We want a folding drone that flies an extinguishing canister up to a fire, drops it and comes home. It sells through dealers to town fire brigades, about 120 a year. It has to lift 30 kg. The canister is fixed: 250 mm across, 256 over its seam, 604 mm long, domed nose down, fins on top. Brigades already own the packs it must use: 51.8 V, 18 Ah, 5 kg, 80 x 120 x 300 mm, with a latch groove in the case. I want eight minutes of loaded hover with a fifth of the charge left.

Folded, with the canister in, it must stand in a van bay 1.3 m square and 1.1 m high. Without packs and canister it should stay under 26 kg, so that two people can lift it. The same two unfold and load it without tools in three minutes. The pilot needs a live picture and the distance to the target. A power failure must never drop the canister, and nor must a slip on the ground. It will meet showers, and now and then a landing at three times its full weight.

Dealers do the repairs, so a broken arm must come off with hand tools and no soldering. Aim for 8,000 dollars in parts and labour, without packs. We are a small metalworking shop: no lay-up room for composites, and no more than about 3,000 dollars of tooling for any one piece.

## Design

**What 30 kg in the air demands**

I allow 23 kg for the craft, 10 kg for two packs and 30 kg of payload: 63 kg, or 618 N. One pack would be lighter, but two hold 2 x 18 x 51.8 = 1,865 Wh, and the hover below shows that both are needed. A 3 g landing puts 1,854 N into the legs and 883 N on whatever holds the canister.

**Six rotors, just clear of each other**

With six rotors each lifts 103 N in hover. The chosen outrunner and 884 mm propeller should peak near 206 N, twice that. Four of the same drives would carry about 146 N each, even with the weight of two arms saved, and could add only two fifths to that for gusts and steering. Neighbouring rotors stand 925 mm apart, which leaves 41 mm between discs.

A 0.61 m² disc needs 0.85 kW of ideal power for 103 N. At 72% efficiency that is 1.18 kW at the shaft, or 3.5 N m at 3,200 rpm. The motor gives 4 N m rated and 7 N m peak, direct, with two 12 x 24 x 6 ball bearings. With the losses in motors and controllers, the whole craft draws about 8.8 kW.

The blades fold on sleeves between PTFE washers. At 4,500 rpm an 88 g blade, with its centre about 150 mm from its pivot, pulls 3.6 kN, so it spreads by itself.

**The canister goes through the middle**

Slung under the frame, the canister would push the frame up. The release gate reaches 296 mm from its pivot and must swing on the ground for resetting, so the nose stands 368 mm up. A frame above the canister would then start at 972 mm, and its antenna would pass 1.2 m. I put the canister in a central tube instead. It drops in from above, its middle lies 20 mm above the arms' axis, and letting it go does not tip the craft. The canopy's hole leaves 2 mm round the tube, through which rain would run onto the copper rings, so a foam strip glued round the tube's top closes it.

The packs stand upright in bays 310 mm fore and aft, so they balance and lift straight out. Printed guides leave them 0.5 mm a side and latch into their groove.

**Arms that fold down, not round**

Folded round in the level plane, each arm would reach 528 mm from its hinge, but the next hinge is only 460 mm away. They would have to be stacked at different heights. Folded down from hinges 625 mm high, the arms end about 95 mm above the floor and the blades stow along them.

The pivot lies 25 mm under the tube's axis, so thrust presses the hinge's faces together. At peak, 206 N x 465 mm = 96 N m; over the 48 mm from pivot to the top of the face that is 2.0 kN, in double shear on a 6 mm shoulder screw.

A plunger pin would hold the arm level, but 0.1 mm of play 59 mm above the pivot becomes 0.8 mm at the rotor. An over-centre lever with a threaded link takes the play out. It is set to about 800 N. The arm's own weight asks for 1.75 kg x 9.81 x 465 / 59 = 135 N, or 406 N at 3 g. Passing dead centre is estimated to load the link to 2.4 kN and to take 50 N at the tab; both are to be tested.

A lever shaken open would drop a turning rotor at touchdown. So each arm tube carries a rubber ring, 38 x 4 mm, which the crew pulls over the lever's tab. Stretched by a quarter, it should hold the tab down with about 25 N. Lever and link weigh 42 g and pull 1.2 N at 3 g, so the ring holds them even if the link has worked slack.

**Aluminium where carbon is usual**

Carbon arm tubes of the same size would save about half a kilogram, but we cannot lay them up and bought tube costs more. A 40 x 1.2 mm tube of 6061-T6 sees 206 N x 597 mm = 123 N m at the longest stub's root, which is 89 MPa.

The frame is two 1.5 mm plates, 50 mm apart, with milled root blocks and pocketed rails between them. The payload hangs from the lower plate on six rods, and a spacer over each rod ties in the upper plate. The plates are estimated to reach 375 MPa in a 3 g landing. That rules out 6061 at 240 MPa, so they are 7075 at 480.

The skids are 22 x 2 mm tube, bolted into sockets under the four corner blocks. A quarter of the landing load, 464 N, acts 247 mm to the side of each leg: 115 N m and 199 MPa.

**A catch that the load cannot open**

A hook over the canister's neck would stand in the way of loading. The nose rests in a ring gate instead, hinged at the rear and caught at the front by a hook under a ball bearing. The hook's seat is an arc about its own journal, so the load has no lever to turn it when power fails.

At rest the roller carries 294 N x 152 / 293 = 153 N, and 458 N at 3 g; the bearing is rated at 600 N static. With friction of 0.2 on a 5 mm journal radius the servo needs 0.15 N m, perhaps double with the hook's overhang. It gives 1 N m rated and turns the 35° in about 0.1 s. On the ground a 5 mm pin locks hook to bracket.

A pin can be forgotten, and then a wrong command would drop the canister at the crew's feet. So the flight controller opens the hook only while the packs give over 100 A, and have done so for a second. Hover with a canister takes 8.8 kW / 58.8 V = 150 A even from full packs, and 170 A at 51.8 V. On the ground, rotors at half speed take an eighth of that, 21 A. After a drop the hook stays open until the gate is raised and the pilot shuts it.

**Current without solder**

Two copper rings, 11 x 2 mm, run round the tube on printed carriers. The packs' leads and the arm sockets are bolted to them. With one pack gone, each side of a ring carries three arms, 84 A, or 3.8 A/mm². Each arm's loom runs inside its tubes through 32 mm bores, with slack wound into the arm tube for the fold, and ends in a latching plug. A separate board makes 12, 7.4 and two 5 V rails; the flight controller runs on either 5 V rail.

A slip at the radio must not start the rotors beside the crew, so a key switch sits in the canopy. Whoever loads the craft carries the key, checks the six latch rings and turns it last. The flight controller starts no rotor until the key has been on for 20 s, time to walk some 20 m away. Once the rotors turn it no longer reads the switch, so a bad contact can't stop one in flight. After they stop, and whenever packs are plugged in, it must first see the key off and then on for another 20 s. So a key left on can't let them start as the crew walks up or reloads.

**Seeing and steering**

I buy a three-axis gimbal and hang it on rubber under the front bay. Turning its 285 g at about 50 mm radius up to 90°/s in 0.1 s takes 0.011 N m; its yaw motor is rated at 0.08, and roll and pitch move less mass with 0.06 and 0.05. A laser rangefinder sits on the tube's flange. The compass stands on a mast, about 215 mm above the rings, and two satellite antennas 786 mm apart give heading as well.

**Making 120 a year**

Plates, flange, gate and rings are cut by laser, which needs no tools. Hinges, blocks and rails are milled; posts and leg sockets are turned. The motor clamp starts as an extrusion, since six a craft repay a small die. The canopy is vacuum-formed over a plug, because an injection tool of that size would break the tooling limit. Small insulating pieces are printed in PA12, and the feet are moulded in a small rubber tool. The payload tube is phenolic laminate, which we can't lay up either, so a maker who winds it to size must be found.

**Building and mending it**

The lower plate takes blocks, rails, posts and leg sockets first. Rings and sockets are bolted on while the frame is open. Then come the flange with gate and catch, the tube, shelves, skids and stubs. Each arm is finished on the bench, pinned and plugged in. The upper plate, the tube's foam strip, the canopy with its key switch, the mast and the propellers close the job.

To change an arm, the dealer lifts the canopy, unplugs its key switch and its antenna's lead, pinches the plug's latch through a window in the upper plate, takes out the pivot screw and the link's eye pin, and draws the loom out through the hinge.

**Check against the brief**

- Payload 30 kg: twice hover thrust by calculation; to be tested.
- Eight minutes: 80% of 1,865 Wh at 8.8 kW gives 10 minutes; to be tested.
- Van bay, 1.3 m square and 1.1 m high: met, about 1.1 x 1.15 m with the arms as drawn, and 972 mm high.
- Under 26 kg: 23 kg allowed; to be weighed.
- Canister and packs: met, 4.5 mm and 0.5 mm clear a side. The latch isn't shown to fit: the brief doesn't place the packs' groove, so it must be measured.
- Two people, no tools, three minutes: no tools needed; time to be tested.
- Picture: met, live from the gimbal by radio. Distance: met only from above the target. The rangefinder looks straight down, so it gives no distance from the side (step 4).
- No drop on power failure: met by the concentric hook. On the ground: met while the pin is in. Without it the 100 A limit holds only up to 84% of hover speed; from there to lift-off a slip can still drop the canister (step 5). And a hook that shuts before the gate is raised can't be opened again there (step 2).
- 3 g landing: to be tested. Skids and gate have the thinnest margins: 199 MPa, and 202 MPa in the gate's ring (425 N x 152 mm on two sides of 15 x 8 mm), against 240. That is a level landing: on one skid the legs would see 398 MPa. The buyer must say whether 3 g has to hold there; if so, they need thicker tube.
- Showers: not met yet, and to be tested. Drive boards are coated and boxed, the power board is coated, and foam closes the gap round the tube, but water can enter at the bays (step 3).
- Arm change: met, with hand tools and no solder, but twelve canopy and mast screws come out first.
- 3,000 dollars of tooling for a piece: not costed. The canopy's plug, the clamp's die and the feet's mould are the ones to have quoted before release.
- 8,000 dollars: not costed; a priced parts list with shop hours is needed first. Aluminium, laser-cut sheet, the formed canopy and printed small pieces serve it.

Three weak spots stay open. Stowed blades are held only by their washers' friction, and must be turned about 12° aside before an arm is raised; each arm needs a clip for them. A latch ring left off leaves that arm to its lever alone (step 6). There is no stop button on the craft, since nobody could reach it past turning rotors; the pilot's switch stops them, and the buyer must say whether that is enough.

A fourth stays open too. If one pack drops out, the other's socket carries 170 A, or about 210 A once that pack is nearly empty (8.8 kW from 14 cells at 3 V), against 150 A rated. The flight controller reads each pack's current and starts to land at once, while the pilot steers clear of fire and people, but the socket is overloaded all the way down (step 1).

Next steps, none of them in the model that follows; all six hold up its release:

1. Find a socket rated for 210 A that takes the packs' plug, and ask whether that plug and the packs' cells, fuse and protection board bear it. Then test a nearly empty pack at 210 A for the longest descent.
2. Work out how the crew reopens a hook that shut before the gate was raised, perhaps with a switch that shows that the gate hangs down.
3. Cover each pack, with its latch and plug, by a hood that fastens by hand.
4. Find a gimbal camera with its own rangefinder, and work out its price and weight.
5. Let the hook open only when the rangefinder shows height too.
6. Add a sensor on each arm, so that no rotor starts until all six latch rings are on.

design.py (build123d, millimetres) builds the pieces and their assembly, and ends with product, the parts list, where each made piece names the folder of its shop programs. Its other words: bodies: what moves as one, the first standing still; joins: how the copies of a body hold; joints: a tree, each at 0 in the pose drawn; stops: copies that meet at the end of a range; loops: pins that close a linkage; followers: pushed along until they touch; cables: drawn only; order: each copy with the way it comes from, and how far; show: about six seconds of the product at work; limbs: a latch, tab or flap that bends as part of its piece; carries: the load of its use; yearly: how many are made in a year; spec: the ratings, loads, sizes and flows of such a product; drives: what moves each axis; tools: tool points with their payload; balances: it walks, flies, swims or balances. Part 1 of 4:

FILE: design.py
"""The nose is at +x."""

import functools
import math

from build123d import *


# Layout
WHEELBASE, HINGE_R, ARM_Z = 1850, 460, 650
ARM_L = WHEELBASE / 2 - HINGE_R
ARMS = (30, 90, 150, 210, 270, 330)  # bearing of each arm from the nose
FOLDED = (84, 95, 103, 102, 98, 100)  # how far each one hangs below level
PARKED = (2, 0, 0, -1, 3, 1)  # how far each rotor is turned
SIDE_ARMS, CORNER_ARMS = (1, 4), (0, 2, 3, 5)

# Screws; each one that goes into metal and has no lock nut is set with medium threadlocker
PITCH = {3: 0.5, 4: 0.7, 5: 0.8, 6: 1.0, 16: 1.0}  # the last is the arming switch's fine thread
CLEAR = {3: 3.4, 4: 4.5, 5: 5.5, 6: 6.6}
BUTTON = {3: (5.7, 1.65, 2), 4: (7.6, 2.2, 2.5), 5: (9.5, 2.75, 3), 6: (10.5, 3.3, 4)}  # ISO 7380: head, height, key
LOCK_NUT = {3: (5.5, 2.4, 4), 5: (8, 4.7, 6.2)}  # ISO 10511: flats, hexagon, height
BUSH_GRIP = 0.04  # plain bushes come this much over their H7 seats
THREAD_L = 9  # tapped depth in the frame

# Frame: two plates with root blocks and rails between them
FLOOR_Z, RIM_H = 624, 50
PLATE = 1.5
LOWER_Z, UPPER_Z = FLOOR_Z - PLATE, FLOOR_Z + RIM_H
DECK_Z = UPPER_Z + PLATE
SIDE_R, CORNER_R = 284, 342  # outer faces of the root blocks
ROOT_L, ROOT_W, ROOT_NOSE, ROOT_SEAT, ROOT_ROOM = 62, 56, 44, 14, 44
ROOT_BOLT_Y, ROOT_TOP_X, LEG_X, LEG_BOLT_X = 22, (-6, -30, -55), -39, 16  # the first upper pair holds only the canopy
ROOT_KEEL_X, ROOT_PINCH, ROOT_RIVET, ROOT_SLIT = 14, (24, 38), 28, 24
ROOT_WALL, ROOT_WINDOW_X, ROOT_WINDOW = 3, -44, 24
RIM_SIDE_Y, RIM_CORNER_R, RIM_END = 278, 324, (370, 84)
RAIL_T, RAIL_SKIN, RAIL_FLANGE, RAIL_BOLT, RAIL_BOSS, RAIL_GAP, POCKET_R = 10, 1.5, 3, 6, 12, 0.3, 5.5
RAIL_HOLES = {"side": (40, 210), "corner": (11, 77), "end": (20, 148)}
RAIL_CHANNELS, CHANNEL_DEPTH = {"corner": (81, 16), "end": (84, 42)}, 1.5  # middle and width of the upright channel in the outer face
WINDOW_R, WINDOW = 197, (44, 56, 8)  # the fingers' way to each arm's plug
BAY_X, BAY = 310, (84, 124, 6)
PACK, SEAT_T, SEAT_HOLE = (80, 120, 5), 5, 10  # section of a battery pack, and the foam on which it stands
SHELF_Z, SHELF, POST_D, POST_PITCH = 503, (98, 146, 4), 8, (86, 136)
POST_L = LOWER_Z - SHELF_Z - PLATE
RING_POST_R, BAY_POST_X = 143, 258  # posts that keep the upper plate's free edges from buckling
GUIDE_Z, GUIDE_PLAY, GUIDE_WALL, GUIDE_LIP, GUIDE_COLLAR, GUIDE_BOSS = 640, 0.2, 1.3, 2.5, (2, 3), 12
TONGUE_X, TONGUE_W, TONGUE_T, TONGUE_ROOT, TONGUE_TOP, TONGUE_FLARE, TONGUE_SLOT, TONGUE_ROOM = 13, 22, 3, 8, 78, 5, 1.5, 8  # the pack's latch
TONGUE_Y, BARB_Z, BARB, BARB_H = GUIDE_PLAY + GUIDE_WALL - BAY[1] / 2, 56, 3.5, 11
STUD_RELIEF, TOMMY_D = 3, 3

# Arm tubes and their slit sockets
TUBE_D, TUBE_WALL = 40, 1.2
SOCKET_D, SOCKET_BORE, CABLE_BORE, LEAD_IN, CABLE_EDGE = 46, 40.1, 32, 0.5, 1
KEEL_W, KEEL_Z, KEEL_FLAT, PINCH_Z, BLEND, SLIT, SLIT_SAW = 14, -33, -23.5, -29.3, 6.5, 1.5, 50
SLIT_Z = -18 - SLIT_SAW / 2
RIVET_HOLE = 4.1

# Fold hinge; x from the pivot, z from the tube's axis
DROP, FACE_X, KNUCKLE_W, KNUCKLE_R, KNUCKLE_X, FORK_W, FORK_X, LUG_BLEND = 25, 10, 30.6, 7, -20, 16.04, -9, 5.5
FIXED_X, FIXED_SEAT, FIXED_PINCH, FIXED_RIVET, FIXED_SLIT = -70, -22, (-64, -50), -44, -46
MOVING_X, MOVING_SEAT, MOVING_PINCH, MOVING_RIVET, MOVING_SLIT, EYE_X = 76, 20, (46, 62), 46, 44, 32
PIVOT_D, PIVOT_L, BUSH_D, BUSH_L = 6, 30, 8, 6  # the shoulder is shorter than the knuckle, so the nut draws the fork onto the bushes
FOLD_STOP = 2 * math.degrees(math.atan2(-FORK_X, KNUCKLE_R))  # the tongue meets the back of the fork
SIDE_STOP = 98.3  # a side arm rests against the rubber on its skid's arch

# Over-centre latch; its link bears 2.1 kN under a push of 250 N on the rotor, and is set to about 800 N by its two nuts.
# To open, the lever must squeeze the link's chain 0.24 mm further: 2.4 kN in the link, and about 50 N at the tab.
LEVER_Z, LEVER_L, LEVER_W, LEVER_GAP, LEVER_WEB, LEVER_TOP, LEVER_TAB, LUG_R, LOBE_R, TRUNNION_LOBE, LOBE_BLEND = 32, 73, 22, 18, 2, 10.5, 100, 5, 5.5, 9, 12
LUG_W, EYE, EYE_W, EYE_SLOT, EYE_FLOOR = 17.6, (FACE_X + LUG_R, 34), 12, 5.4, 26
PIN_D, PIN_HEAD, PIN_HEAD_T, PIN_GROOVE, CLIP_T, PIN_TIP, TRUNNION_D, LINK_ROD = 3.96, 7, 1.2, 3.2, 0.6, 1.0, 9, 65
TRUNNION_L, TRUNNION_PLAY, TRUNNION_END, LEVER_END_R = LEVER_W + 1, 0.06, 0.5, 3.5
LATCH_RING_X, LATCH_RING_T = LEVER_TAB + 12, 4  # parked on the arm tube, just beyond the lever's tab
NUT_SEAT, NUT_SEAT_W, LINK_HOLE = 3.7, 10, 4.1
SHUT = math.asin((math.sqrt(SOCKET_D ** 2 - LEVER_GAP ** 2) / 2 + TRUNNION_LOBE - LEVER_Z) / LEVER_L)  # the lever's lobes land on the socket, past centre
LINK_L = math.dist(EYE, (LEVER_L * math.cos(SHUT), LEVER_Z + LEVER_L * math.sin(SHUT)))

# Drive; x from the rotor's axis, z from the tube's axis
CLAMP_X, CLAMP_D, CLAMP_CORE, CLAMP_SEAT, CLAMP_DECK, CLAMP_DECK_T = (-42, 46), 45, 37, 34, 25, 3
CLAMP_PINCH, CLAMP_SLOTS, CLAMP_SLOT, CLAMP_HOLES = (-35, -8, 22), (-19, 24), (21, 6), ((-5, 5), (12, 3))
LAMP_SCREW_X, LAMP_L, LAMP_PLAY, WIRE_X, WIRE_HOLE = 40.5, 17, 0.1, 20, 16
BOX_X, BOX_W, BOX_H, BOX_R, BOX_WALL, BOX_ROOF, BOX_THREAD, LID_T = (-78, 48), 58, 19.5, 5, 2, 3, 7, 1.5
BOX_BOLTS = [(x, y) for x in (-34, 38) for y in (-25.5, 25.5)]
BOX_Z = CLAMP_DECK + LID_T
LID_BOLTS, BOX_NARROW, BOX_CORNER = [(-72, y) for x, y in BOX_BOLTS[:2]], 22, 4.2
HUMP_L, HUMP_W, HUMP_H, HUMP_EDGE, HUMP_ROOF = 23, 40, 11, 3, 4.5
FIN_PITCH, FIN_GAP, FIN_DEPTH, FINS = 4.5, 2.5, 1.5, 7
ESC_Z, ESC_T, ESC_X, ESC_W, ESC_BOSS, ESC_THREAD = 9.5, 1.6, (-73, 41), 40, 4, 5.5  # the speed controller's board, over the lid
ESC_BOLTS, ESC_KEY_HOLE, ESC_PHASE_HOLE, ESC_SOCKET_Z = [(-48, -19.5), (-48, 19.5), (37, 0)], 8.2, 14, 4.5
FET_X, FET, FET_PITCH, FET_GAP, HEAT_PAD = -41.5, (10, 8), (12, 10), 0.5, (23, 29, 0.6)
PHASE_X, PHASE_HOLE, PHASE_R = -21, 10, 2.1
LINER_PLAY, LINER_WALL, LINER_LIP, LEAD_BUSH_L, PHASE_BUSH_L, COAX_BUSH_L = 0.2, 0.8, 1.5, 10.5, 10, 2.5  # cable bushes
MOTOR_Z, MOTOR_D, MOTOR_H, MOTOR_PCD, HUB_PCD, PILOT_D = BOX_Z + BOX_H, 104, 39, 40, 31, 10
STATOR_D, STATOR_Z, STATOR_H, SLOTS, MAGNETS, VENTS = 96, 11, 16, 36, 40, 28
SHAFT_D, BEARING_D, BEARING_W, BEARING_Z, BEARING_TUBE = 12, 24, 6, (4, 24), 30
HUB_T, HUB_D, HUB_END, BLADE_Y, STRAP_T, STRAP_WAIST, STRAP_GROOVE = 7, 44, 26, 35, 5, 17, (11.5, 2)
SLEEVE_D, BLADE_SCREW_HOLE, WASHER_T, BLADE_ROOT_T, STOW = 8.9, 6.1, 1, 9, 2.5
SQUEEZE = 0.08  # of a blade's two washers together; the sleeves are faced to suit each batch of blades
SLEEVE_L = BLADE_ROOT_T + 2 * WASHER_T - SQUEEZE
BLADE_SWING = (230, 222)  # leading or trailing edge first, until the blade meets a hub screw
BLADE = ((16, 25, 8.6, 0), (34, 30, 8.4, 9), (62, 47, 7.6, 17), (90, 62, 6.6, 18), (118, 66, 6, 17), (170, 58, 5, 14),
         (240, 48, 4, 11), (310, 39, 3.2, 9), (370, 32, 2.4, 8), (398, 28, 2, 7), (407, 20, 1.4, 7))  # station, chord, thickness, pitch

# Canopy; the outlines are one quarter
CANOPY_TOP, CANOPY_WALL, CANOPY_DRAFT, CANOPY_EDGE, CANOPY_HOLE = 770, 2, 3, 5, 272
CANOPY_SHAVE, RECESS_LIP = 0.2, 1  # the router takes the first off the skirt's foot and leaves the second in each recess
SKIRT = ((28, 268, 10), (42, 276, 10), (262, 192, 9), (268, 178, 10), (340, 96, 10), (360, 99, 9), (373, 86, 9))
FACETS = ((0, 199, 19.7), (44.5, 186, 23.5), (70, 160, 27))  # bearing, distance of the top edge, slope
RECESS, RECESS_Z = ((268, 74, 9), (282, 98, 9), (300, 100, 9), (352, 66, 9)), 694
EAR, TRIM_R, CANOPY_SHEET = (24, 56, 5), 4.2, (860, 680)

# Skids
SKID_D, SKID_WALL, SKID_BEND = 22, 2, 60
KNEE_Z, TRACK, SKID_X, ARCH_FOOT_X, ARCH_X, ARCH_H, FOOT_X = 530, 792, 454, 250, 160, 88, 300
FOOT_D, FOOT_L, FOOT_ROOT, FOOT_RIB, FOOT_BORE = 46, 44, 33, 6.5, 21.4
LEG_D, LEG_L, LEG_FLANGE, LEG_FLANGE_T, LEG_BORE, LEG_FLOOR, LEG_BOLTS = 28, 60, 64, 5, 22.2, 3, (18, 44)
LEG_BLEND, LEG_VENT, LEG_BOLT_HOLE = 3, 16, 5.3

# Payload tube, gate and catch
SILO_D, SILO_WALL, SILO_TOP, SILO_HOLE, SILO_SEAT = 268, 1.5, 764, 269, 268.4
STRIP_T, STRIP_H = 6, 10  # foam between the tube's top and the canopy
FLANGE_Z, FLANGE_T, FLANGE_D, ROD_R, ROD_D, ROD_START = 387, 3, 354, 165, 10, 20
ROD_L = LOWER_Z - FLANGE_Z - FLANGE_T
GATE_Z, GATE_T, GATE_W, GATE_RING, GATE_SEAT, GATE_X, GATE_NOSE, GATE_TAIL = FLANGE_Z - 9, 8, 30, 150, 120, -152, 134, 5
GATE_PIN, GATE_CORNER, NOSE_PIN_L, NOSE_PIN_IN, NOSE_HOLE = 5, 1.5, 24, 14, 5.03
ROLLER_D, ROLLER_W, ROLLER_RINGS = 16, 5, (8.5, 8.55)  # sealed stainless ball bearing 625; the outer ring is drawn with its seals
NOSE_PIN_PLAY = 0.02  # the h8 pin slips into the bearing, which keeps its own play, and is bonded with retaining compound
BLOCK_X, BLOCK_W, BLOCK_H, BLOCK_GAP, BLOCK_BACK, BLOCK_CORNER, BLOCK_BOLT = (-167, -136), 50, 16, 30.4, -161, 3.2, (-142, 20)
FORK_EDGE = (GATE_X - BLOCK_BACK - BLOCK_CORNER + math.sqrt(BLOCK_CORNER ** 2 - (BLOCK_CORNER - (BLOCK_GAP - GATE_W) / 2) ** 2), GATE_Z - FLANGE_Z + BLOCK_H)
GATE_STOP = math.degrees(math.atan2(*FORK_EDGE) + math.acos(GATE_T / 2 / math.hypot(*FORK_EDGE)))  # the gate meets the lower edge of its fork's back
CATCH_Z, HOOK_X, HOOK_T, HOOK_HUB, HOOK_JAW, JOURNAL_D, JOURNAL_L, CATCH_OPEN = GATE_Z + 30, 138, 6, 9, 8, 9.97, 15, 35
HOOK_R, HOOK_TOE, HOOK_SHANK, HOOK_PLAY, HOOK_ROOM = CATCH_Z - GATE_Z + ROLLER_D / 2, -7, (ROLLER_D / 2 + 1, 19), 0.5, 40
SAFETY_Y, SAFETY_D, SAFETY_GRIP, SAFETY_HOLE, SAFETY_EAR, SAFETY_OUT = 33, 5, 20, 5.2, 7, 40  # the ground safety pin lies beside the servo
HOOK_SCREW_D, HOOK_SCREW_H, SPLINE_IN, SPLINE_PLAY, SPLINE_TOOTH = 6, 3.6, 3.4, 0.06, 0.3
BRACKET_X, BRACKET_W, BRACKET_BACK, BRACKET_BORE, BRACKET_BOLT, BRACKET_GAP = HOOK_X + HOOK_T + HOOK_PLAY + 1, 32, 12, 12, (6.5, 11.5), 1
SERVO, SERVO_AXIS, SERVO_EAR, SERVO_HOLES, SERVO_UP, SPLINE_D, SPLINE_L = (40.4, 20, 36.7), 10.1, (54.5, 2.5), (49.5, 10), 10, 5.9, 3.8  # standard servo size
SERVO_X, SERVO_THREAD = HOOK_X + HOOK_T + JOURNAL_L + 12, 7
BRACKET_FACE, BRACKET_FOOT = SERVO_X - SERVO_EAR[1] - BRACKET_X, FLANGE_Z + FLANGE_T - CATCH_Z
CAN_D, CAN_NOSE, CAN_SHOULDER, CAN_NECK_Z, CAN_NECK, CAN_TOP, TAIL_D, FIN_R, FIN_Z, FIN_START = 250, 110, 795, 912, 72, 972, 86, 120, 835, 43
FILLER_BEARING, FILLER_Z, FILLER = -130, 806, (56, 50, 16)
CAN_TIP = GATE_Z + GATE_T / 2 - CAN_NOSE * (1 - math.sqrt(1 - (GATE_SEAT / CAN_D) ** 2))

# Electrics
MINUS_R, PLUS_R, BUS_W, BUS_T, TAB_REACH, TAB_BLEND = 178, 192, 11, 2, 18, 2
STATIONS, FEED_AT = range(0, 360, 30), 120  # bearings of the rings' carriers, and of the one that feeds the power board
CARRIER_L, CARRIER_W, CARRIER_H, CARRIER_RIB, CARRIER_LEDGE = 48, 14, 10, (1.6, 4), (0.8, 4)
COVER_H, COVER_WALL, COVER_PLAY, COVER_BARB = 17, 1.5, 0.2, 0.6
BUS_INSERT, BUS_INSERT_HEAD = (6.4, 7), (9, 1)
BUS_R, BUS_Z = (MINUS_R + PLUS_R) / 2, FLOOR_Z + CARRIER_H
MINUS_TAB, PLUS_TAB = BUS_R - TAB_REACH, BUS_R + TAB_REACH
TAG_D, TAG_T, TAG_HOLE, TAG_NECK = 10, 1.1, 5.3, 8  # ring tags for M5
BATTERY_TAG, FEED_TAG, FUSE_TAG = (6.7, 16), (3.2, 13), (9, 37)  # diameter and end of each one's barrel
PLUG_R, PLUG_L, PLUG_BOOT, PLUG_IN, PLUG_NOSE, PLUG_PLAY, PLUG_NIB = 198, 14, (13, 8), 12, (22, 14), 0.1, 0.7
LOOM_D, SLACK_R, SLACK_STEP, SLACK_STEPS = 10, 10, 32, 11
INLET, INLET_SIZE, INLET_BOLT, INLET_Z, INLET_FLANGE = (296, 84), (22, 14), 13, UPPER_Z - 0.5, (9, 6)
STAND_H, STAND_WEB = INLET_Z - INLET_FLANGE[1] - FLOOR_Z, (3, 24)
SENSOR, SENSOR_BOLT, SENSOR_EYE = (240, 84), 14, 30
WAY_D, WAY_R, WAYS, MAST_WAY, FEED_OFF = 14, 150, (-57, -22, 6, 176), (-250, -92), 55  # cable holes
GROMMET_BORE, GROMMET_D, GROMMET_LIP = 10, 18, 2
BOARD_X, BOARD, BOARD_R, BOARD_HOLES, BOARD_LIFT = -210, (70, 124, 1.6), 3, (62, 116), 8
BOARD_SOCKETS = {1: (-16, 56), 2: (28, 36), 3: (28, -30.5), 4: (28, -5), 5: (28, 15), 6: (5, -55), 7: (-9, -55), 8: (16, -55)}
PILOT_X, PILOT, PAD_T, RECEIVER_AT = 205, (54, 78, 22), 3, (60, 205)
RADIO, RADIO_SIZE, RADIO_BOLT, RADIO_SCREWS = (-142, -198, -21), (66, 40, 28), 24, (59, 33)
RADIO_PORT, RADIO_SOCKET = 12, (12, 6)  # its socket stands up through the lower plate
FINDER_BEARING, FINDER_BOLT, WHIP_BEARING, WHIP_R = -50, (168, 8), 87, 160
MAST_AT, MAST_D, MAST_WALL, MAST_TOP, MAST_FOOT_H, MAST_SEAT = (15, -8), 8, 2, 851, 48, 18
MAST_BASE_T, MAST_BOSS, MAST_NECK, MAST_BORE, MAST_SET_Z, MAST_SET_WAYS, MAST_SET_L = 4, (17, 36), 13, 8.2, 31, (25, 95), 5
MAST_LEAD, TIE_Z, TIE_W, TIE_T = 3.5, 806, 2.5, 0.8
RTK_R, RTK_POST, RTK_Z, RTK_RING, RTK_KEEL, RTK_PINCH = 378, 15, 52, 56, -41, -36
COAX_X, COAX_HOLE, COAX_GROOVE = 4, 6, 26.5
LINK_AT = (-140, -81)
SWITCH_AT, SWITCH_D, SWITCH_L = (140, -81), 16, 35
CAMERA_X, CAMERA_Z, CAMERA_YAW, ROLL_RISE, BALL_R, MOUNT_H, MOUNT_PITCH = BAY_X, 387, 142, 40, 40, 20, (62, 96)

UP, DOWN = (Align.CENTER, Align.CENTER, Align.MIN), (Align.CENTER, Align.CENTER, Align.MAX)
FROM_X = (Align.MIN, Align.CENTER, Align.CENTER)


# ---------------------------------------------------------------- shared features


def polar(bearing, r, t=0):
    """The point r along a bearing and t to its left."""
    a = math.radians(bearing)
    return r * math.cos(a) - t * math.sin(a), r * math.sin(a) + t * math.cos(a)


def facing(origin, way):
    """A place whose z axis points this way: the mouth of a hole, the seat of a screw."""
    return Plane(origin, z_dir=way).location


def grid(pitch, centre=(0, 0)):
    return [(centre[0] + i * pitch[0] / 2, centre[1] + j * pitch[1] / 2) for i in (-1, 1) for j in (-1, 1)]


def outline(*corners):
    """A polygon through (x, y) or (x, y, radius)."""
    turn = sum(a[0] * b[1] - b[0] * a[1] for a, b in zip(corners, corners[1:] + corners[:1]))
    with BuildSketch() as sketch:
        Polygon(*[c[:2] for c in corners[::1 if turn > 0 else -1]], align=None)
        for x, y, *radius in corners:
            if radius:
                fillet(sketch.vertices().sort_by_distance((x, y, 0))[0], radius[0])
    return sketch.sketch


def half_round(corners):
    """Corners above the x axis, and their images below it."""
    return [*corners, *[(x, -y, *r) for x, y, *r in corners[::-1]]]


def all_round(quarter):
    """The corners of one quarter, from +y to +x, and their three images."""
    right = half_round(quarter)
    return [*right, *[(-x, y, *r) for x, y, *r in right[::-1]]]


def bore(d, depth):
    Cylinder(d / 2, depth, align=DOWN, mode=Mode.SUBTRACT)


def tapped(d, depth):
    """A blind thread, with its core hole two pitches deeper."""
    bore(d, depth)
    bore(d - PITCH[d], depth + 2 * PITCH[d])


def lead_in(d, size=LEAD_IN):
    Cone(d / 2, d / 2 + size, size, align=DOWN, mode=Mode.SUBTRACT)


def turned(*corners):
    """A body of revolution about z through (r, z) or (r, z, radius)."""
    with BuildPart() as body:
        revolve(Plane.XZ * outline(*corners), Axis.Z)
    return body.part


def thread(d, start, end, male=False):
    return {"male": male, "d": d, "pitch": PITCH[d], "from": list(start), "to": list(end)}


# ---------------------------------------------------------------- frame


def root_r(k):
    return SIDE_R if k in SIDE_ARMS else CORNER_R


def root_bolts(xs, arms=range(6)):
    return [polar(ARMS[k], root_r(k) + x, y) for k in arms for x in xs for y in (-ROOT_BOLT_Y, ROOT_BOLT_Y)]


ROOT_LOW_X = (LEG_X - LEG_BOLT_X, LEG_X + LEG_BOLT_X)
RODS = [polar(ROD_START + 60 * k, ROD_R) for k in range(6)]
PLATE_POSTS = [*[polar(ROD_START + 30 + 60 * k, RING_POST_R) for k in range(6)], (BAY_POST_X, 0), (-BAY_POST_X, 0)]
POSTS = [p for s in (1, -1) for p in grid(POST_PITCH, (s * BAY_X, 0))]
INLETS, SENSORS = [[(s * x, y) for s in (1, -1)] for x, y in (INLET, SENSOR)]
INLET_BOLTS, SENSOR_BOLTS = [[(x, y + s * off) for x, y in places for s in (-1, 1)] for places, off in ((INLETS, INLET_BOLT), (SENSORS, SENSOR_BOLT))]
*RADIO_BOLTS, RADIO_WAY = [tuple(c + v for c, v in zip(RADIO, polar(RADIO[2], *p))) for p in ((-RADIO_BOLT, 0), (RADIO_BOLT, 0), (0, RADIO_PORT))]
LOWER_WAYS = [*[polar(a, WAY_R) for a in WAYS[:3]], MAST_WAY]
UPPER_WAYS = [*[polar(a, WAY_R) for a in WAYS], MAST_WAY, RADIO_WAY, polar(FEED_AT, BUS_R, FEED_OFF)]
RIM = {"side": ((ROOT_W / 2, RIM_SIDE_Y), polar(ARMS[0], RIM_CORNER_R, ROOT_W / 2)),
       "corner": (polar(ARMS[0], RIM_CORNER_R, -ROOT_W / 2), RIM_END),
       "end": (RIM_END, (RIM_END[0], -RIM_END[1]))}


def rail_bearing(kind):
    (x0, y0), (x1, y1) = RIM[kind]
    return math.degrees(math.atan2(y1 - y0, x1 - x0))


def rail_cuts(kind):
    """Length of a rail's outer face, and the mitres at which it meets its neighbours."""
    way, half = rail_bearing(kind), (rail_bearing("corner") - rail_bearing("end")) / 2
    mitres = {"side": (-way, 90 - ARMS[0] + way), "corner": (-(90 - ARMS[0] + way), half), "end": (half, half)}[kind]
    return math.dist(*RIM[kind]), *mitres


def rail_places(kind):
    """Each rail is the same way up or turned over."""
    first = Pos(*RIM[kind][0]) * Rot(0, 0, rail_bearing(kind))
    turns = [Rot(0, 0, 0), Rot(0, 0, 180)] + ([] if kind == "end" else [Rot(180, 0, 0), Rot(0, 180, 0)])
    return [Pos(0, 0, FLOOR_Z + RIM_H / 2) * turn * first for turn in turns]


RAIL_BOLTS = [tuple((place * Pos(x, -RAIL_BOLT)).position)[:2] for kind in RIM for place in rail_places(kind) for x in RAIL_HOLES[kind]]


def rail_pockets(kind):
    """From and to of each pocket between the screw bosses."""
    length = rail_cuts(kind)[0]
    bosses = [(x, RAIL_BOSS) for x in RAIL_HOLES[kind]]
    if kind == "end":
        bosses.insert(1, (length / 2, RAIL_CHANNELS[kind][1] + 2 * RAIL_SKIN))
    edges = [RAIL_T - 2, *[x + s * width / 2 for x, width in bosses for s in (-1, 1)], length - RAIL_T - 2]
    return [(x0, x1) for x0, x1 in zip(edges[::2], edges[1::2]) if x1 - x0 > 3 * POCKET_R]


def rail(kind):
    length, a, b = rail_cuts(kind)
    back = [RAIL_T * math.tan(math.radians(m)) for m in (a, b)]
    with BuildPart() as bar:
        extrude(outline((RAIL_GAP, 0), (length - RAIL_GAP, 0), (length - RAIL_GAP - back[1], -RAIL_T), (RAIL_GAP + back[0], -RAIL_T)), RIM_H / 2, both=True)
        with BuildSketch(Plane.XZ.offset(RAIL_SKIN)):
            for x0, x1 in rail_pockets(kind):
                with Locations(((x0 + x1) / 2, 0)):
                    RectangleRounded(x1 - x0, RIM_H - 2 * RAIL_FLANGE, POCKET_R)
        extrude(amount=RAIL_T, mode=Mode.SUBTRACT)
        with Locations(*[facing((x, -RAIL_BOLT, s * RIM_H / 2), (0, 0, s)) for x in RAIL_HOLES[kind] for s in (-1, 1)]):
            tapped(4, THREAD_L)
        if kind in RAIL_CHANNELS:
            middle, width = RAIL_CHANNELS[kind]
            with Locations((middle, 0)):
                Box(width, 2 * CHANNEL_DEPTH, RIM_H, mode=Mode.SUBTRACT)
        if kind == "end":
            with Locations(facing((length / 2, 0, GUIDE_Z - FLOOR_Z - RIM_H / 2), (0, 1, 0))):
                bore(CLEAR[4], RAIL_T)
    return bar.part


def make_side_rail():
    return rail("side")


def make_corner_rail():
    return rail("corner")


def make_end_rail():
    return rail("end")


def frame_plate():
    """What both plates share: outline, the tube's hole, battery bays, and the holes for rails, spacers and posts."""
    corner = [polar(ARMS[0], CORNER_R, t) for t in (ROOT_W / 2, -ROOT_W / 2)]
    with BuildSketch() as plate:
        add(outline(*all_round([(ROOT_W / 2, SIDE_R), *RIM["side"], *corner, *RIM["corner"]])))
        Circle(SILO_HOLE / 2, mode=Mode.SUBTRACT)
        with Locations((BAY_X, 0), (-BAY_X, 0)):
            RectangleRounded(*BAY, mode=Mode.SUBTRACT)
        with Locations(*RAIL_BOLTS, *RODS, *PLATE_POSTS):
            Circle(CLEAR[4] / 2, mode=Mode.SUBTRACT)
    return plate.sketch


def make_lower_plate():
    with BuildPart() as plate:
        extrude(frame_plate(), PLATE)
        with Locations(*root_bolts(ROOT_LOW_X), *POSTS):
            Hole(CLEAR[4] / 2)
        with Locations(*[polar(a, BUS_R) for a in STATIONS], *RADIO_BOLTS, *SENSOR_BOLTS, *INLET_BOLTS):
            Hole(CLEAR[3] / 2)
        with Locations(*LOWER_WAYS, RADIO_WAY):
            Hole(WAY_D / 2)
    return plate.part


def make_upper_plate():
    with BuildPart() as plate:
        extrude(frame_plate(), PLATE)
        with BuildSketch():
            with Locations(*[Pos(*polar(a, WINDOW_R)) * Rot(0, 0, a) for a in ARMS]):
                RectangleRounded(*WINDOW)
            with Locations(*[(s * (BAY_X + TONGUE_X), -s * BAY[1] / 2) for s in (1, -1)]):
                RectangleRounded(TONGUE_W + 2 * TONGUE_SLOT, 2 * TONGUE_ROOM, 2)
            with Locations(*INLETS):
                RectangleRounded(INLET_SIZE[0] + 0.6, INLET_SIZE[1] + 0.6, 1)
        extrude(amount=PLATE, mode=Mode.SUBTRACT)
        with Locations(*root_bolts(ROOT_TOP_X)):
            Hole(CLEAR[4] / 2)
        with Locations(*grid(BOARD_HOLES, (BOARD_X, 0))):
            Hole(CLEAR[3] / 2)
        with Locations(*UPPER_WAYS):
            Hole(WAY_D / 2)
    return plate.part


def socket_section(keel=KEEL_W, low=KEEL_Z, rib=0, high=0, blend=BLEND, d=SOCKET_D):
    """The end view of a socket: its barrel, the keel under it and a rib on top, blended by the cutter's radius."""
    with BuildSketch() as section:
        Circle(d / 2)
        Rectangle(keel, -low, align=(Align.CENTER, Align.MAX))
        if rib:
            Rectangle(rib, high, align=(Align.CENTER, Align.MIN))
        fillet([v for v in section.vertices() if abs(math.hypot(v.X, v.Y) - d / 2) < 0.001 and abs(v.Y) > 1], blend)
    return section.sketch


def along_x(section, x0, x1):
    extrude(Plane.YZ.offset(x0) * section, x1 - x0, dir=(1, 0, 0))


def across(side, mode):
    """A side view (x, z), through the whole piece."""
    extrude(Plane.XZ * side, 100, both=True, mode=mode)


def pinch(mouth, end, screws, rivet=None):
    """Slits the keel from its mouth, and drills it for pinch screws and rivets."""
    with BuildSketch(Plane.XZ) as cut:
        SlotCenterPoint(((mouth + end) / 2, SLIT_Z), (end, SLIT_Z), SLIT_SAW)
    extrude(cut.sketch, SLIT / 2, both=True, mode=Mode.SUBTRACT)
    with Locations(*[facing((x, -KEEL_W / 2, PINCH_Z), (0, -1, 0)) for x in screws]):
        bore(3, KEEL_W / 2)
    with Locations(*[facing((x, KEEL_W / 2, PINCH_Z), (0, 1, 0)) for x in screws]):
        bore(CLEAR[3], KEEL_W / 2)
    if rivet is not None:
        with Locations(facing((rivet, SOCKET_D / 2, 0), (0, 1, 0))):
            bore(RIVET_HOLE, SOCKET_D)


def tube_seat(mouth, floor):
    with Locations(facing((mouth, 0, 0), (mouth - floor, 0, 0))):
        bore(SOCKET_BORE, abs(mouth - floor))
        lead_in(SOCKET_BORE)


def make_root_block():
    low, high = FLOOR_Z - ARM_Z, UPPER_Z - ARM_Z
    with BuildPart() as block:
        with Locations((-ROOT_L / 2, 0, low)):
            Box(ROOT_L, ROOT_W, RIM_H, align=UP)
        along_x(socket_section(), 0, ROOT_NOSE)
        with Locations((-ROOT_L, 0, low)):
            Box(ROOT_L + ROOT_KEEL_X, ROOT_W, 10, align=(Align.MIN, Align.CENTER, Align.MAX), mode=Mode.SUBTRACT)
        tube_seat(ROOT_NOSE, -ROOT_SEAT)
        with Locations(facing((-ROOT_L, 0, 0), (-1, 0, 0))):
            bore(ROOT_ROOM, ROOT_L - ROOT_SEAT - ROOT_WALL)
            bore(CABLE_BORE, ROOT_L)
            lead_in(ROOT_ROOM)
        with Locations(facing((ROOT_WINDOW_X, ROOT_W / 2, 0), (0, 1, 0))):
            bore(ROOT_WINDOW, ROOT_W)
        pinch(ROOT_NOSE, ROOT_SLIT, ROOT_PINCH, ROOT_RIVET)
        with Locations(*[facing((x, y, z), (0, 0, z)) for xs, z in ((ROOT_TOP_X, high), (ROOT_LOW_X, low)) for x in xs for y in (-ROOT_BOLT_Y, ROOT_BOLT_Y)]):
            tapped(4, THREAD_L)
    return block.part


def post(d, length):
    """A round post, tapped M4 at both ends."""
    with BuildPart() as bar:
        Cylinder(d / 2, length, align=UP)
        chamfer(bar.edges().filter_by(GeomType.CIRCLE), 0.3)
        with Locations(facing((0, 0, 0), (0, 0, -1)), Pos(0, 0, length)):
            tapped(4, THREAD_L + 2)
    return bar.part


def make_shelf_post():
    return post(POST_D, POST_L)


def make_plate_post():
    return post(POST_D, RIM_H)


def make_tube_rod():
    return post(ROD_D, ROD_L)


def make_frame_spacer():
    """Ties both plates together over a rod."""
    with BuildPart() as spacer:
        Cylinder(ROD_D / 2, RIM_H, align=UP)
        Cylinder(2, THREAD_L + PLATE, align=DOWN)
        chamfer(spacer.edges().filter_by(GeomType.CIRCLE).filter_by(lambda e: e.radius > 3), 0.3)
        chamfer(spacer.edges().sort_by(Axis.Z)[0], 0.5)
        with Locations((0, 0, -PLATE)):
            add(turned((STUD_RELIEF / 2, 0), (2, 0), (2, PLATE), (STUD_RELIEF / 2, PLATE)), mode=Mode.SUBTRACT)
        with Locations((0, 0, RIM_H)):
            tapped(4, THREAD_L + 2)
        with Locations(facing((0, ROD_D / 2, RIM_H / 2), (0, 1, 0))):
            bore(TOMMY_D, ROD_D)  # for a tommy bar
    return spacer.part


def make_shelf():
    with BuildPart() as shelf:
        with BuildSketch():
            RectangleRounded(*SHELF)
        extrude(amount=PLATE)
        with Locations(*grid(POST_PITCH), *grid(MOUNT_PITCH)):
            Hole(CLEAR[4] / 2)
    return shelf.part


def make_battery_pad():
    """Closed-cell foam."""
    with BuildPart() as pad:
        with BuildSketch():
            RectangleRounded(*PACK)
        extrude(amount=SEAT_T)
        with Locations(*grid(MOUNT_PITCH)):
            Hole(SEAT_HOLE / 2)
    return pad.part


def bay_outline(grow):
    with BuildSketch() as plan:
        RectangleRounded(BAY[0] + 2 * grow, BAY[1] + 2 * grow, BAY[2] + grow)
    return plan.sketch


def tongue_side():
    """The latch seen along x: a barb with its lead-in, and a tab that flares out for the thumb."""
    y, back, knee = TONGUE_Y, TONGUE_Y - TONGUE_T, BARB_Z + BARB_H
    return outline((back, 0), (y, 0), (y, BARB_Z), (y + BARB, BARB_Z), (y + BARB, BARB_Z + 1), (y, knee), (y - TONGUE_FLARE, TONGUE_TOP, 1), (back - TONGUE_FLARE, TONGUE_TOP, 0.6), (back, knee))


def make_battery_guide():
    """Lines the bay through both plates. Its tongue clicks 3 mm into a groove in the pack's case, and lets go under 5 N from a thumb."""
    (reach, high), rail = GUIDE_COLLAR, RIM_END[0] - RAIL_T - BAY_X
    mouth = facing((rail, 0, GUIDE_Z - FLOOR_Z), (1, 0, 0))
    with BuildPart() as guide:
        extrude(Plane.XY.offset(-GUIDE_LIP) * bay_outline(-GUIDE_PLAY), RIM_H + 2 * GUIDE_LIP)
        for z in (0, RIM_H - GUIDE_PLAY - high):
            extrude(Plane.XY.offset(z) * bay_outline(reach), high)
        with Locations(mouth):
            Cylinder(GUIDE_BOSS / 2, rail, align=DOWN)
        extrude(Plane.XY.offset(-GUIDE_LIP) * bay_outline(-GUIDE_PLAY - GUIDE_WALL), RIM_H + 2 * GUIDE_LIP, mode=Mode.SUBTRACT)
        chamfer(guide.faces().sort_by(Axis.Z)[-1].inner_wires()[0].edges(), LEAD_IN)
        with Locations((TONGUE_X, TONGUE_Y - TONGUE_T / 2)):
            Box(TONGUE_W + 6 * TONGUE_SLOT, TONGUE_T, TONGUE_ROOT, align=UP)
        with Locations((TONGUE_X, TONGUE_Y, TONGUE_ROOT)):
            Box(TONGUE_W + 2 * TONGUE_SLOT, 2 * TONGUE_ROOM, RIM_H, align=UP, mode=Mode.SUBTRACT)
        along_x(tongue_side(), TONGUE_X - TONGUE_W / 2, TONGUE_X + TONGUE_W / 2)
        with Locations(mouth):
            bore(CLEAR[4], 7.5)
            bore(5, 6)
    return guide.part


# ---------------------------------------------------------------- arms


def tube(length, rivets):
    with BuildPart() as pipe:
        with BuildSketch(Plane.YZ):
            Circle(TUBE_D / 2)
            Circle(TUBE_D / 2 - TUBE_WALL, mode=Mode.SUBTRACT)
        extrude(amount=length)
        with Locations(*[facing((x, TUBE_D / 2, 0), (0, 1, 0)) for x in rivets]):
            bore(RIVET_HOLE, TUBE_D)
    return pipe.part


def stub_sizes(face):
    """Length and rivet holes of the stub from a root block's seat to the fixed socket's."""
    length = HINGE_R + FIXED_SEAT - face + ROOT_SEAT
    return length, (ROOT_SEAT + ROOT_RIVET, length + FIXED_RIVET - FIXED_SEAT)


def make_short_stub():
    return tube(*stub_sizes(CORNER_R))


STUB_COAX = RTK_R + COAX_X - SIDE_R + ROOT_SEAT


def make_long_stub():
    with BuildPart() as pipe:
        add(tube(*stub_sizes(SIDE_R)))
        with Locations(facing((STUB_COAX, -TUBE_D / 2, 0), (0, -1, 0))):
            bore(COAX_HOLE, TUBE_D / 2)  # in the side, where the rotor's thrust doesn't stress the tube
    return pipe.part


ARM_TUBE_L, TUBE_RIVET, TUBE_WIRE = [x - MOVING_SEAT for x in (ARM_L + CLAMP_SEAT, MOVING_RIVET, ARM_L + WIRE_X)]


def make_arm_tube():
    with BuildPart() as pipe:
        add(tube(ARM_TUBE_L, [TUBE_RIVET]))
        with Locations((TUBE_WIRE, 0, TUBE_D / 2)):
            bore(WIRE_HOLE, TUBE_D / 2)
    return pipe.part


def fixed_section():
    return socket_section(KNUCKLE_W, -DROP - KNUCKLE_R, LUG_W, LEVER_Z + LUG_R, LUG_BLEND)


def fixed_side():
    """The side view: lever lug above, pinch keel and hinge knuckle below."""
    top, low, over = -KEEL_FLAT, -DROP - KNUCKLE_R, 2
    return outline((FIXED_X - over, top), (-17, top, 4), (-3.5, LEVER_Z + LUG_R, LUG_R), (LUG_R, LEVER_Z + LUG_R, LUG_R), (LUG_R, top, 3.5), (FACE_X + over, top),
                   (FACE_X + over, KEEL_FLAT + 3), (5, low, 6), (-14, low, 3), (KNUCKLE_X - 1, KEEL_FLAT, 4), (-44, KEEL_FLAT, 3.5), (-44, KEEL_Z, 3), (FIXED_X - over, KEEL_Z))


def make_fixed_socket():
    with BuildPart() as socket:
        along_x(socket_section(), FIXED_X, KNUCKLE_X)
        along_x(fixed_section(), KNUCKLE_X, FACE_X)
        across(fixed_side(), Mode.INTERSECT)
        tube_seat(FIXED_X, FIXED_SEAT)
        with Locations(facing((FACE_X, 0, 0), (1, 0, 0))):
            bore(CABLE_BORE, FACE_X - FIXED_X)
            lead_in(CABLE_BORE, CABLE_EDGE)
        with Locations((FORK_X, 0, -DROP)):
            Box(FACE_X - FORK_X, FORK_W, DROP, align=FROM_X, mode=Mode.SUBTRACT)
        with Locations(facing((0, SOCKET_D / 2, -DROP), (0, 1, 0))):
            bore(PIVOT_D + 0.02, SOCKET_D)
        with Locations(facing((0, SOCKET_D / 2, LEVER_Z), (0, 1, 0))):
            bore(4, SOCKET_D)
        pinch(FIXED_X, FIXED_SLIT, FIXED_PINCH, FIXED_RIVET)
    return socket.part


def moving_section():
    return socket_section(rib=EYE_W, high=EYE[1] + LUG_R, blend=LUG_BLEND)


def moving_side():
    """The side view: the link's eye above, hinge tongue and pinch keel below."""
    top, low, eye = -KEEL_FLAT, -DROP - KNUCKLE_R, EYE[1] + LUG_R
    return outline((MOVING_X + 2, top), (EYE_X + 1, top, 4), (EYE[0] + 2.5, eye, LUG_R), (FACE_X, eye, LUG_R), (FACE_X, -DROP + KNUCKLE_R),
                   (-KNUCKLE_R, -DROP + KNUCKLE_R, KNUCKLE_R - 0.1), (-KNUCKLE_R, low, KNUCKLE_R - 0.1), (13, low, 3), (21, KEEL_FLAT, 4),
                   (40, KEEL_FLAT, 3.5), (40, KEEL_Z, 3), (68, KEEL_Z, 3), (68, KEEL_FLAT, 3.5), (MOVING_X + 2, KEEL_FLAT))


def make_moving_socket():
    with BuildPart() as socket:
        along_x(socket_section(), EYE_X, MOVING_X)
        along_x(moving_section(), FACE_X, EYE_X)
        with Locations((-KNUCKLE_R, 0, -DROP)):
            Box(KNUCKLE_R + FACE_X, KEEL_W, 2 * KNUCKLE_R, align=FROM_X)
        across(moving_side(), Mode.INTERSECT)
        tube_seat(MOVING_X, MOVING_SEAT)
        with Locations(facing((FACE_X, 0, 0), (-1, 0, 0))):
            bore(CABLE_BORE, MOVING_X)
            lead_in(CABLE_BORE, CABLE_EDGE)
        with Locations((0, 0, EYE_FLOOR)):
            Box(2 * EYE_X, EYE_SLOT, 20, align=UP, mode=Mode.SUBTRACT)
        with Locations(facing((0, KEEL_W / 2, -DROP), (0, 1, 0))):
            bore(BUSH_D, KEEL_W)
        with Locations(facing((EYE[0], EYE_W / 2, EYE[1]), (0, 1, 0))):
            bore(4, EYE_W)
        pinch(MOVING_X, MOVING_SLIT, MOVING_PINCH, MOVING_RIVET)
    return socket.part


def lever_side():
    """A channel with a lobe at each pin, and the finger tab."""
    top, web, lobe = LEVER_TOP, LEVER_TOP - LEVER_WEB, TRUNNION_LOBE
    return outline((-LOBE_R - 1, top), (LEVER_L + 10.5, top, 8), (LEVER_TAB - 8, 1.5, 4), (LEVER_TAB, 3.5), (LEVER_TAB + 0.6, 1.5), (LEVER_TAB - 8.6, -1, 6), (LEVER_L + 9.5, 7, 2.8),
                   (LEVER_L + 6.5, -lobe, 7.5), (LEVER_L - 4, -lobe, lobe - 0.2), (LEVER_L - 13, 0, LOBE_BLEND),
                   (9, 0, LOBE_BLEND), (2.2, -LOBE_R, LOBE_R - 0.2), (-LOBE_R, -LOBE_R, LOBE_R), (-LOBE_R, web - 1))


def lever_hollow():
    with BuildSketch() as plan:
        with Locations((-20, 0)):
            RectangleRounded(LEVER_L + 29, LEVER_GAP, LEVER_END_R, align=(Align.MIN, Align.CENTER))
    return plan.sketch


def make_latch_lever():
    with BuildPart() as lever:
        extrude(Plane.XZ * lever_side(), LEVER_W / 2, both=True)
        extrude(Plane.XY.offset(LEVER_TOP - LEVER_WEB) * lever_hollow(), -20, mode=Mode.SUBTRACT)
        with Locations(facing((0, LEVER_W / 2, 0), (0, 1, 0))):
            bore(4, LEVER_W)
        with Locations(facing((LEVER_L, LEVER_W / 2, 0), (0, 1, 0))):
            bore(TRUNNION_D, LEVER_W)
    return lever.part


def latch_pin(grip):
    """A headed pin with the groove of a DIN 6799 clip."""
    r, groove = PIN_D / 2, -grip - 0.1
    end = groove - CLIP_T - 0.1 - PIN_TIP
    return turned((0, PIN_HEAD_T), (PIN_HEAD / 2 - 0.5, PIN_HEAD_T), (PIN_HEAD / 2, PIN_HEAD_T - 0.5), (PIN_HEAD / 2, 0), (r, 0), (r, groove), (PIN_GROOVE / 2, groove),
                  (PIN_GROOVE / 2, end + PIN_TIP), (r, end + PIN_TIP), (r, end + 0.3), (r - 0.3, end), (0, end))


def make_lever_pin():
    return latch_pin(LEVER_W)


def make_eye_pin():
    return latch_pin(EYE_W)


def make_trunnion():
    """The link passes through it, and presses on its flat with a nut."""
    with BuildPart() as barrel:
        Cylinder((TRUNNION_D - TRUNNION_PLAY) / 2, TRUNNION_L)
        chamfer(barrel.edges().filter_by(GeomType.CIRCLE), TRUNNION_END)
        with Locations(facing((-NUT_SEAT, 0, 0), (-1, 0, 0))):
            Cylinder(NUT_SEAT_W / 2, TRUNNION_D, align=UP, mode=Mode.SUBTRACT)
            bore(LINK_HOLE, TRUNNION_D)
    return barrel.part


def make_latch_ring():
    """Drawn parked on the arm tube; once the arm is up, it is pulled over the lever's tab and rests in the dip behind its tip."""
    r, t = TUBE_D / 2, LATCH_RING_T
    return turned((r, -t / 2), (r + t, -t / 2, 0.45 * t), (r + t, t / 2, 0.45 * t), (r, t / 2))


def make_latch_link():
    """Swing eye bolt M4; the nuts on each side of the trunnion set its length and lock each other."""
    with BuildPart() as link:
        Cylinder(4, 5, rotation=(90, 0, 0))
        with Locations(facing((0, 0, 0), (1, 0, 0))):
            Cylinder(2, LINK_ROD, align=UP)
        with Locations(facing((0, 3, 0), (0, 1, 0))):
            bore(4, 6)
    return link.part


# ---------------------------------------------------------------- drives


def clamp_section():
    """The extruded profile: barrel, keel, and the deck that carries the controller."""
    with BuildSketch() as section:
        add(socket_section(d=CLAMP_D))
        with Locations((0, CLAMP_DECK)):
            Rectangle(BOX_W, CLAMP_DECK_T, align=(Align.CENTER, Align.MAX))
        fillet([v for v in section.vertices() if abs(v.Y - CLAMP_DECK + CLAMP_DECK_T) < 0.001 and abs(v.X) < CLAMP_D / 2], 1.5)
        Circle(CLAMP_CORE / 2, mode=Mode.SUBTRACT)
    return section.sketch


def make_motor_clamp():
    x0, x1 = CLAMP_X
    with BuildPart() as clamp:
        along_x(clamp_section(), x0, x1)
        tube_seat(x0, CLAMP_SEAT)
        pinch(x0, x1, CLAMP_PINCH)
        with BuildSketch(Plane.XZ):
            with Locations(*[(x, 0) for x in CLAMP_SLOTS]):
                SlotOverall(*CLAMP_SLOT, rotation=90)
            for x, d in (*CLAMP_HOLES, (LAMP_SCREW_X, CLEAR[3])):
                with Locations((x, 0)):
                    Circle(d / 2)
        extrude(amount=CLAMP_D, both=True, mode=Mode.SUBTRACT)
        with Locations((WIRE_X, 0, CLAMP_DECK)):
            bore(WIRE_HOLE, CLAMP_DECK)
        with Locations(*[(x, y, CLAMP_DECK) for x, y in BOX_BOLTS]):
            bore(CLEAR[3], CLAMP_DECK_T)
    return clamp.part


def box_outline():
    return outline(*[(x, y, BOX_R) for x, y in half_round([(x, BOX_W / 2) for x in BOX_X])])


def box_room():
    """The pocket for the speed controller, drawn in round the lid's six screws."""
    (x0, x1), wide, narrow, r = BOX_X, BOX_W / 2 - BOX_WALL, BOX_NARROW, BOX_CORNER
    end, a, b = LID_BOLTS[0][0], BOX_BOLTS[0][0], BOX_BOLTS[-1][0]
    return outline(*half_round([(x0 + BOX_WALL, narrow, r), (end + 4, narrow, r), (end + 9, wide, r), (a - 9, wide, r), (a - 4, narrow, r), (a + 4, narrow, r), (a + 9, wide, r),
                                (b - 9, wide, r), (b - 4, narrow, r), (x1 - BOX_WALL, narrow, r)]))


def box_vault():
    """The pocket over the board, drawn in round the three bosses to which the board is screwed."""
    (x, y), end, wide, r = ESC_BOLTS[1], ESC_BOLTS[2][0], BOX_NARROW, BOX_CORNER
    return outline(*half_round([(BOX_X[0] + BOX_WALL, wide, r), (x - 9, wide, r), (x - 3, y - ESC_BOSS, r), (x + 3, y - ESC_BOSS, r), (x + 9, wide, r), (end - ESC_BOSS, wide, r)]))


def hump_outline(inside=0):
    """The ribbed hump beside the motor, over the capacitors."""
    x0, x1 = BOX_X[0] + inside, BOX_X[0] + HUMP_L - inside
    return outline(*[(x, y, BOX_CORNER if inside else BOX_R) for x, y in half_round([(x, HUMP_W / 2 - inside) for x in (x0, x1)])])


def motor_bolts(pcd):
    return [polar(45 + 90 * k, pcd / 2) for k in range(4)]

def make_controller_housing():
    with BuildPart() as box:
        extrude(box_outline(), BOX_H)
        extrude(hump_outline(), BOX_H + HUMP_H)
        chamfer(box.edges().group_by(Axis.Z)[-1], HUMP_EDGE)
        extrude(box_room(), ESC_Z + ESC_T, mode=Mode.SUBTRACT)
        extrude(box_vault(), BOX_H - BOX_ROOF, mode=Mode.SUBTRACT)
        extrude(hump_outline(BOX_WALL), BOX_H + HUMP_H - HUMP_ROOF, mode=Mode.SUBTRACT)
        with Locations((BOX_X[0] + HUMP_L / 2, 0, BOX_H + HUMP_H)), GridLocations(0, FIN_PITCH, 1, FINS):  # cooling ribs in the propeller's wash
            Box(HUMP_L, FIN_GAP, FIN_DEPTH, align=DOWN, mode=Mode.SUBTRACT)
        with BuildSketch(Plane.XY.offset(BOX_H)):
            with Locations((PHASE_X, 0)):
                Circle(PHASE_HOLE / 2)
            with Locations(*motor_bolts(MOTOR_PCD)):
                Circle(CLEAR[4] / 2)
        extrude(amount=-BOX_ROOF, mode=Mode.SUBTRACT)
        with Locations(*[facing((x, y, 0), (0, 0, -1)) for x, y in BOX_BOLTS + LID_BOLTS]):
            tapped(3, BOX_THREAD)
        with Locations(*[facing((x, y, ESC_Z + ESC_T), (0, 0, -1)) for x, y in ESC_BOLTS]):
            tapped(3, ESC_THREAD)
    return box.part


def make_controller_lid():
    """It is bedded on the housing's rim in liquid gasket."""
    with BuildPart() as lid:
        extrude(box_outline(), LID_T)
        with Locations(*BOX_BOLTS, *LID_BOLTS):
            Hole(CLEAR[3] / 2)
        with Locations((WIRE_X, 0)):
            Hole(WIRE_HOLE / 2)
    return lid.part


FET_TOP, PHASE_END = BOX_H - BOX_ROOF - FET_GAP, PHASE_X + 14


def make_speed_controller():
    """Screwed to the housing, whose roof cools its transistors. The motor's screws pass through its four holes, and every lead plugs in underneath."""
    (x0, x1), top = ESC_X, ESC_Z + ESC_T
    with BuildPart() as esc:
        with BuildSketch(Plane.XY.offset(ESC_Z)):
            with Locations((x0, 0)):
                Rectangle(x1 - x0, ESC_W, align=(Align.MIN, Align.CENTER))
            with Locations(*ESC_BOLTS):
                Circle(ESC_BOSS)
                Circle(CLEAR[3] / 2, mode=Mode.SUBTRACT)
            with Locations(*motor_bolts(MOTOR_PCD)):
                Circle(ESC_KEY_HOLE / 2, mode=Mode.SUBTRACT)
            with Locations((PHASE_X, 0)):
                Circle(ESC_PHASE_HOLE / 2, mode=Mode.SUBTRACT)
        extrude(amount=ESC_T)
        with Locations((FET_X, 0, top)), GridLocations(*FET_PITCH, 2, 3):
            Box(*FET, FET_TOP - top, align=UP)
        with Locations((BOX_X[0] + HUMP_L / 2, 0, top)), GridLocations(0, 11, 1, 3):  # capacitors
            Cylinder(5, 13, align=UP)
        with Locations((PHASE_END + 5, 0, ESC_Z)):  # bullet sockets of the three phases
            Box(10, 18, 8, align=DOWN)
        with Locations((WIRE_X + 1, 0, ESC_Z)):  # sockets of the supply, signal and lamp leads
            Box(13, 12, ESC_Z - ESC_SOCKET_Z, align=DOWN)
    return esc.part


def make_thermal_pad():
    with BuildPart() as pad:
        Box(*HEAT_PAD, align=UP)
    return pad.part


def make_lamp():
    """Navigation lamp: a spigot in the clamp, a clear cap, and a light guide toward the ground."""
    spigot = CLAMP_X[1] - CLAMP_SEAT - 2
    with BuildPart() as lamp:
        add(turned((0, -spigot), (CLAMP_CORE / 2 - LAMP_PLAY, -spigot), (CLAMP_CORE / 2 - LAMP_PLAY, 0), (21.5, 0), (21.5, 6), (20, 6), (19.5, LAMP_L, 5), (0, LAMP_L)))
        with Locations((26, 0, 0)):
            Box(20, 15, 9, align=UP)
        with Locations((0, 0, 6)), PolarLocations(19.5, 10):
            Box(2.4, 2, 7, align=UP)
        with Locations(*[facing((0, s * CLAMP_CORE / 2, LAMP_SCREW_X - CLAMP_X[1]), (0, s, 0)) for s in (-1, 1)]):
            bore(3, 7)
    return lamp.part


def make_motor_base():
    r = MOTOR_D / 2
    with BuildPart() as base:
        add(turned((BEARING_D / 2, 0), (27, 0), (27, 2), (39, 2), (r - 1, 7), (r - 1, 8.5), (r - 3, 8.5), (38.5, 4), (24, 4), (24, 7), (BEARING_TUBE / 2, 7), (BEARING_TUBE / 2, 30),
                   (BEARING_D / 2, 30), (BEARING_D / 2, BEARING_Z[1]), (10.5, BEARING_Z[1]), (10.5, BEARING_Z[0] + BEARING_W), (BEARING_D / 2, BEARING_Z[0] + BEARING_W)))
        with BuildSketch():
            with PolarLocations(43.5, VENTS):
                Rectangle(9, 5.5)
            with Locations((PHASE_X, 0)):
                Circle(PHASE_HOLE / 2)
            with Locations(*motor_bolts(MOTOR_PCD)):
                Circle(2)
        extrude(amount=8.5, mode=Mode.SUBTRACT)
    return base.part


def make_motor_stator():
    """Laminated teeth with their coils, on a web."""
    with BuildPart() as stator:
        with BuildSketch(Plane.XY.offset(STATOR_Z)):
            Circle(35)
            Circle(31, mode=Mode.SUBTRACT)
            with PolarLocations(STATOR_D / 2 - 7, SLOTS):
                Rectangle(13.8, 3.4)
        extrude(amount=STATOR_H)
        with Locations((0, 0, STATOR_Z + STATOR_H / 2)), PolarLocations(41, SLOTS):
            Box(10, 5.8, STATOR_H + 4)
        with BuildSketch(Plane.XY.offset(STATOR_Z + 4)):
            Circle(32)
            Circle(BEARING_TUBE / 2, mode=Mode.SUBTRACT)
        extrude(amount=8)
    return stator.part


def make_motor_bearing():
    return turned((SHAFT_D / 2, 0), (BEARING_D / 2, 0), (BEARING_D / 2, BEARING_W), (SHAFT_D / 2, BEARING_W))


def make_motor_magnets():
    """The steel ring with its magnets."""
    with BuildPart() as ring:
        with BuildSketch(Plane.XY.offset(STATOR_Z - 1.5)):
            Circle(MOTOR_D / 2)
            Circle(MOTOR_D / 2 - 1.6, mode=Mode.SUBTRACT)
        extrude(amount=STATOR_H + 3)
        with Locations((0, 0, STATOR_Z)), PolarLocations(STATOR_D / 2 + 1.6, MAGNETS):
            Box(2.2, 6, STATOR_H, align=UP)
    return ring.part


def make_motor_bell():
    """The bell is a centrifugal fan; its shaft ends in a retainer under the lower bearing."""
    r, low, s = MOTOR_D / 2, STATOR_Z + STATOR_H + 1.5, SHAFT_D / 2 - 0.01
    with BuildPart() as bell:
        add(turned((0, 1), (7.8, 1), (7.8, BEARING_Z[0]), (s, BEARING_Z[0]), (s, 30), (7.8, 30), (7.8, 31), (20, 31), (20, 36), (r - 2, 35), (r - 2, low), (r, low), (r, 36), (r - 3, 38),
                   (22, 38.5), (22, MOTOR_H), (PILOT_D / 2 - 0.02, MOTOR_H), (PILOT_D / 2 - 0.02, MOTOR_H + 3), (0, MOTOR_H + 3)))
        with Locations((0, 0, 32.5)), PolarLocations(r, 20):
            Box(6, 11, 3.6, mode=Mode.SUBTRACT)
        with Locations(*[(x, y, MOTOR_H) for x, y in motor_bolts(HUB_PCD)]):
            bore(4, 7)
        with Locations(*[(s * 38, y, MOTOR_H) for s in (-1, 1) for y in (-5, 0, 5)]):
            bore(3, 1.6)  # balancing holes
    return bell.part


def hub_outline():
    with BuildSketch() as plan:
        Circle(HUB_D / 2)
        SlotCenterToCenter(2 * BLADE_Y, HUB_END, rotation=90)
        fillet([v for v in plan.vertices() if abs(math.hypot(v.X, v.Y) - HUB_D / 2) < 0.001 and abs(v.Y) > 1], 8)
    return plan.sketch


def make_hub():
    with BuildPart() as hub:
        extrude(hub_outline(), HUB_T)
        Hole(PILOT_D / 2)
        with Locations(*motor_bolts(HUB_PCD)):
            Hole(CLEAR[4] / 2)
        with Locations((0, BLADE_Y), (0, -BLADE_Y)):
            Hole(3)
    return hub.part


def strap_outline():
    with BuildSketch() as plan:
        with Locations((0, BLADE_Y), (0, -BLADE_Y)):
            Circle(HUB_END / 2)
        Rectangle(STRAP_WAIST, 2 * BLADE_Y)
        fillet([v for v in plan.vertices() if abs(abs(v.X) - STRAP_WAIST / 2) < 0.001], 12)
    return plan.sketch


def make_hub_strap():
    with BuildPart() as strap:
        extrude(strap_outline(), STRAP_T)
        with BuildSketch(Plane.XY.offset(STRAP_T)):
            SlotCenterToCenter(2 * BLADE_Y, STRAP_GROOVE[0], rotation=90)
        extrude(amount=-STRAP_GROOVE[1], mode=Mode.SUBTRACT)
        with Locations((0, BLADE_Y), (0, -BLADE_Y)):
            Hole(BLADE_SCREW_HOLE / 2)
    return strap.part
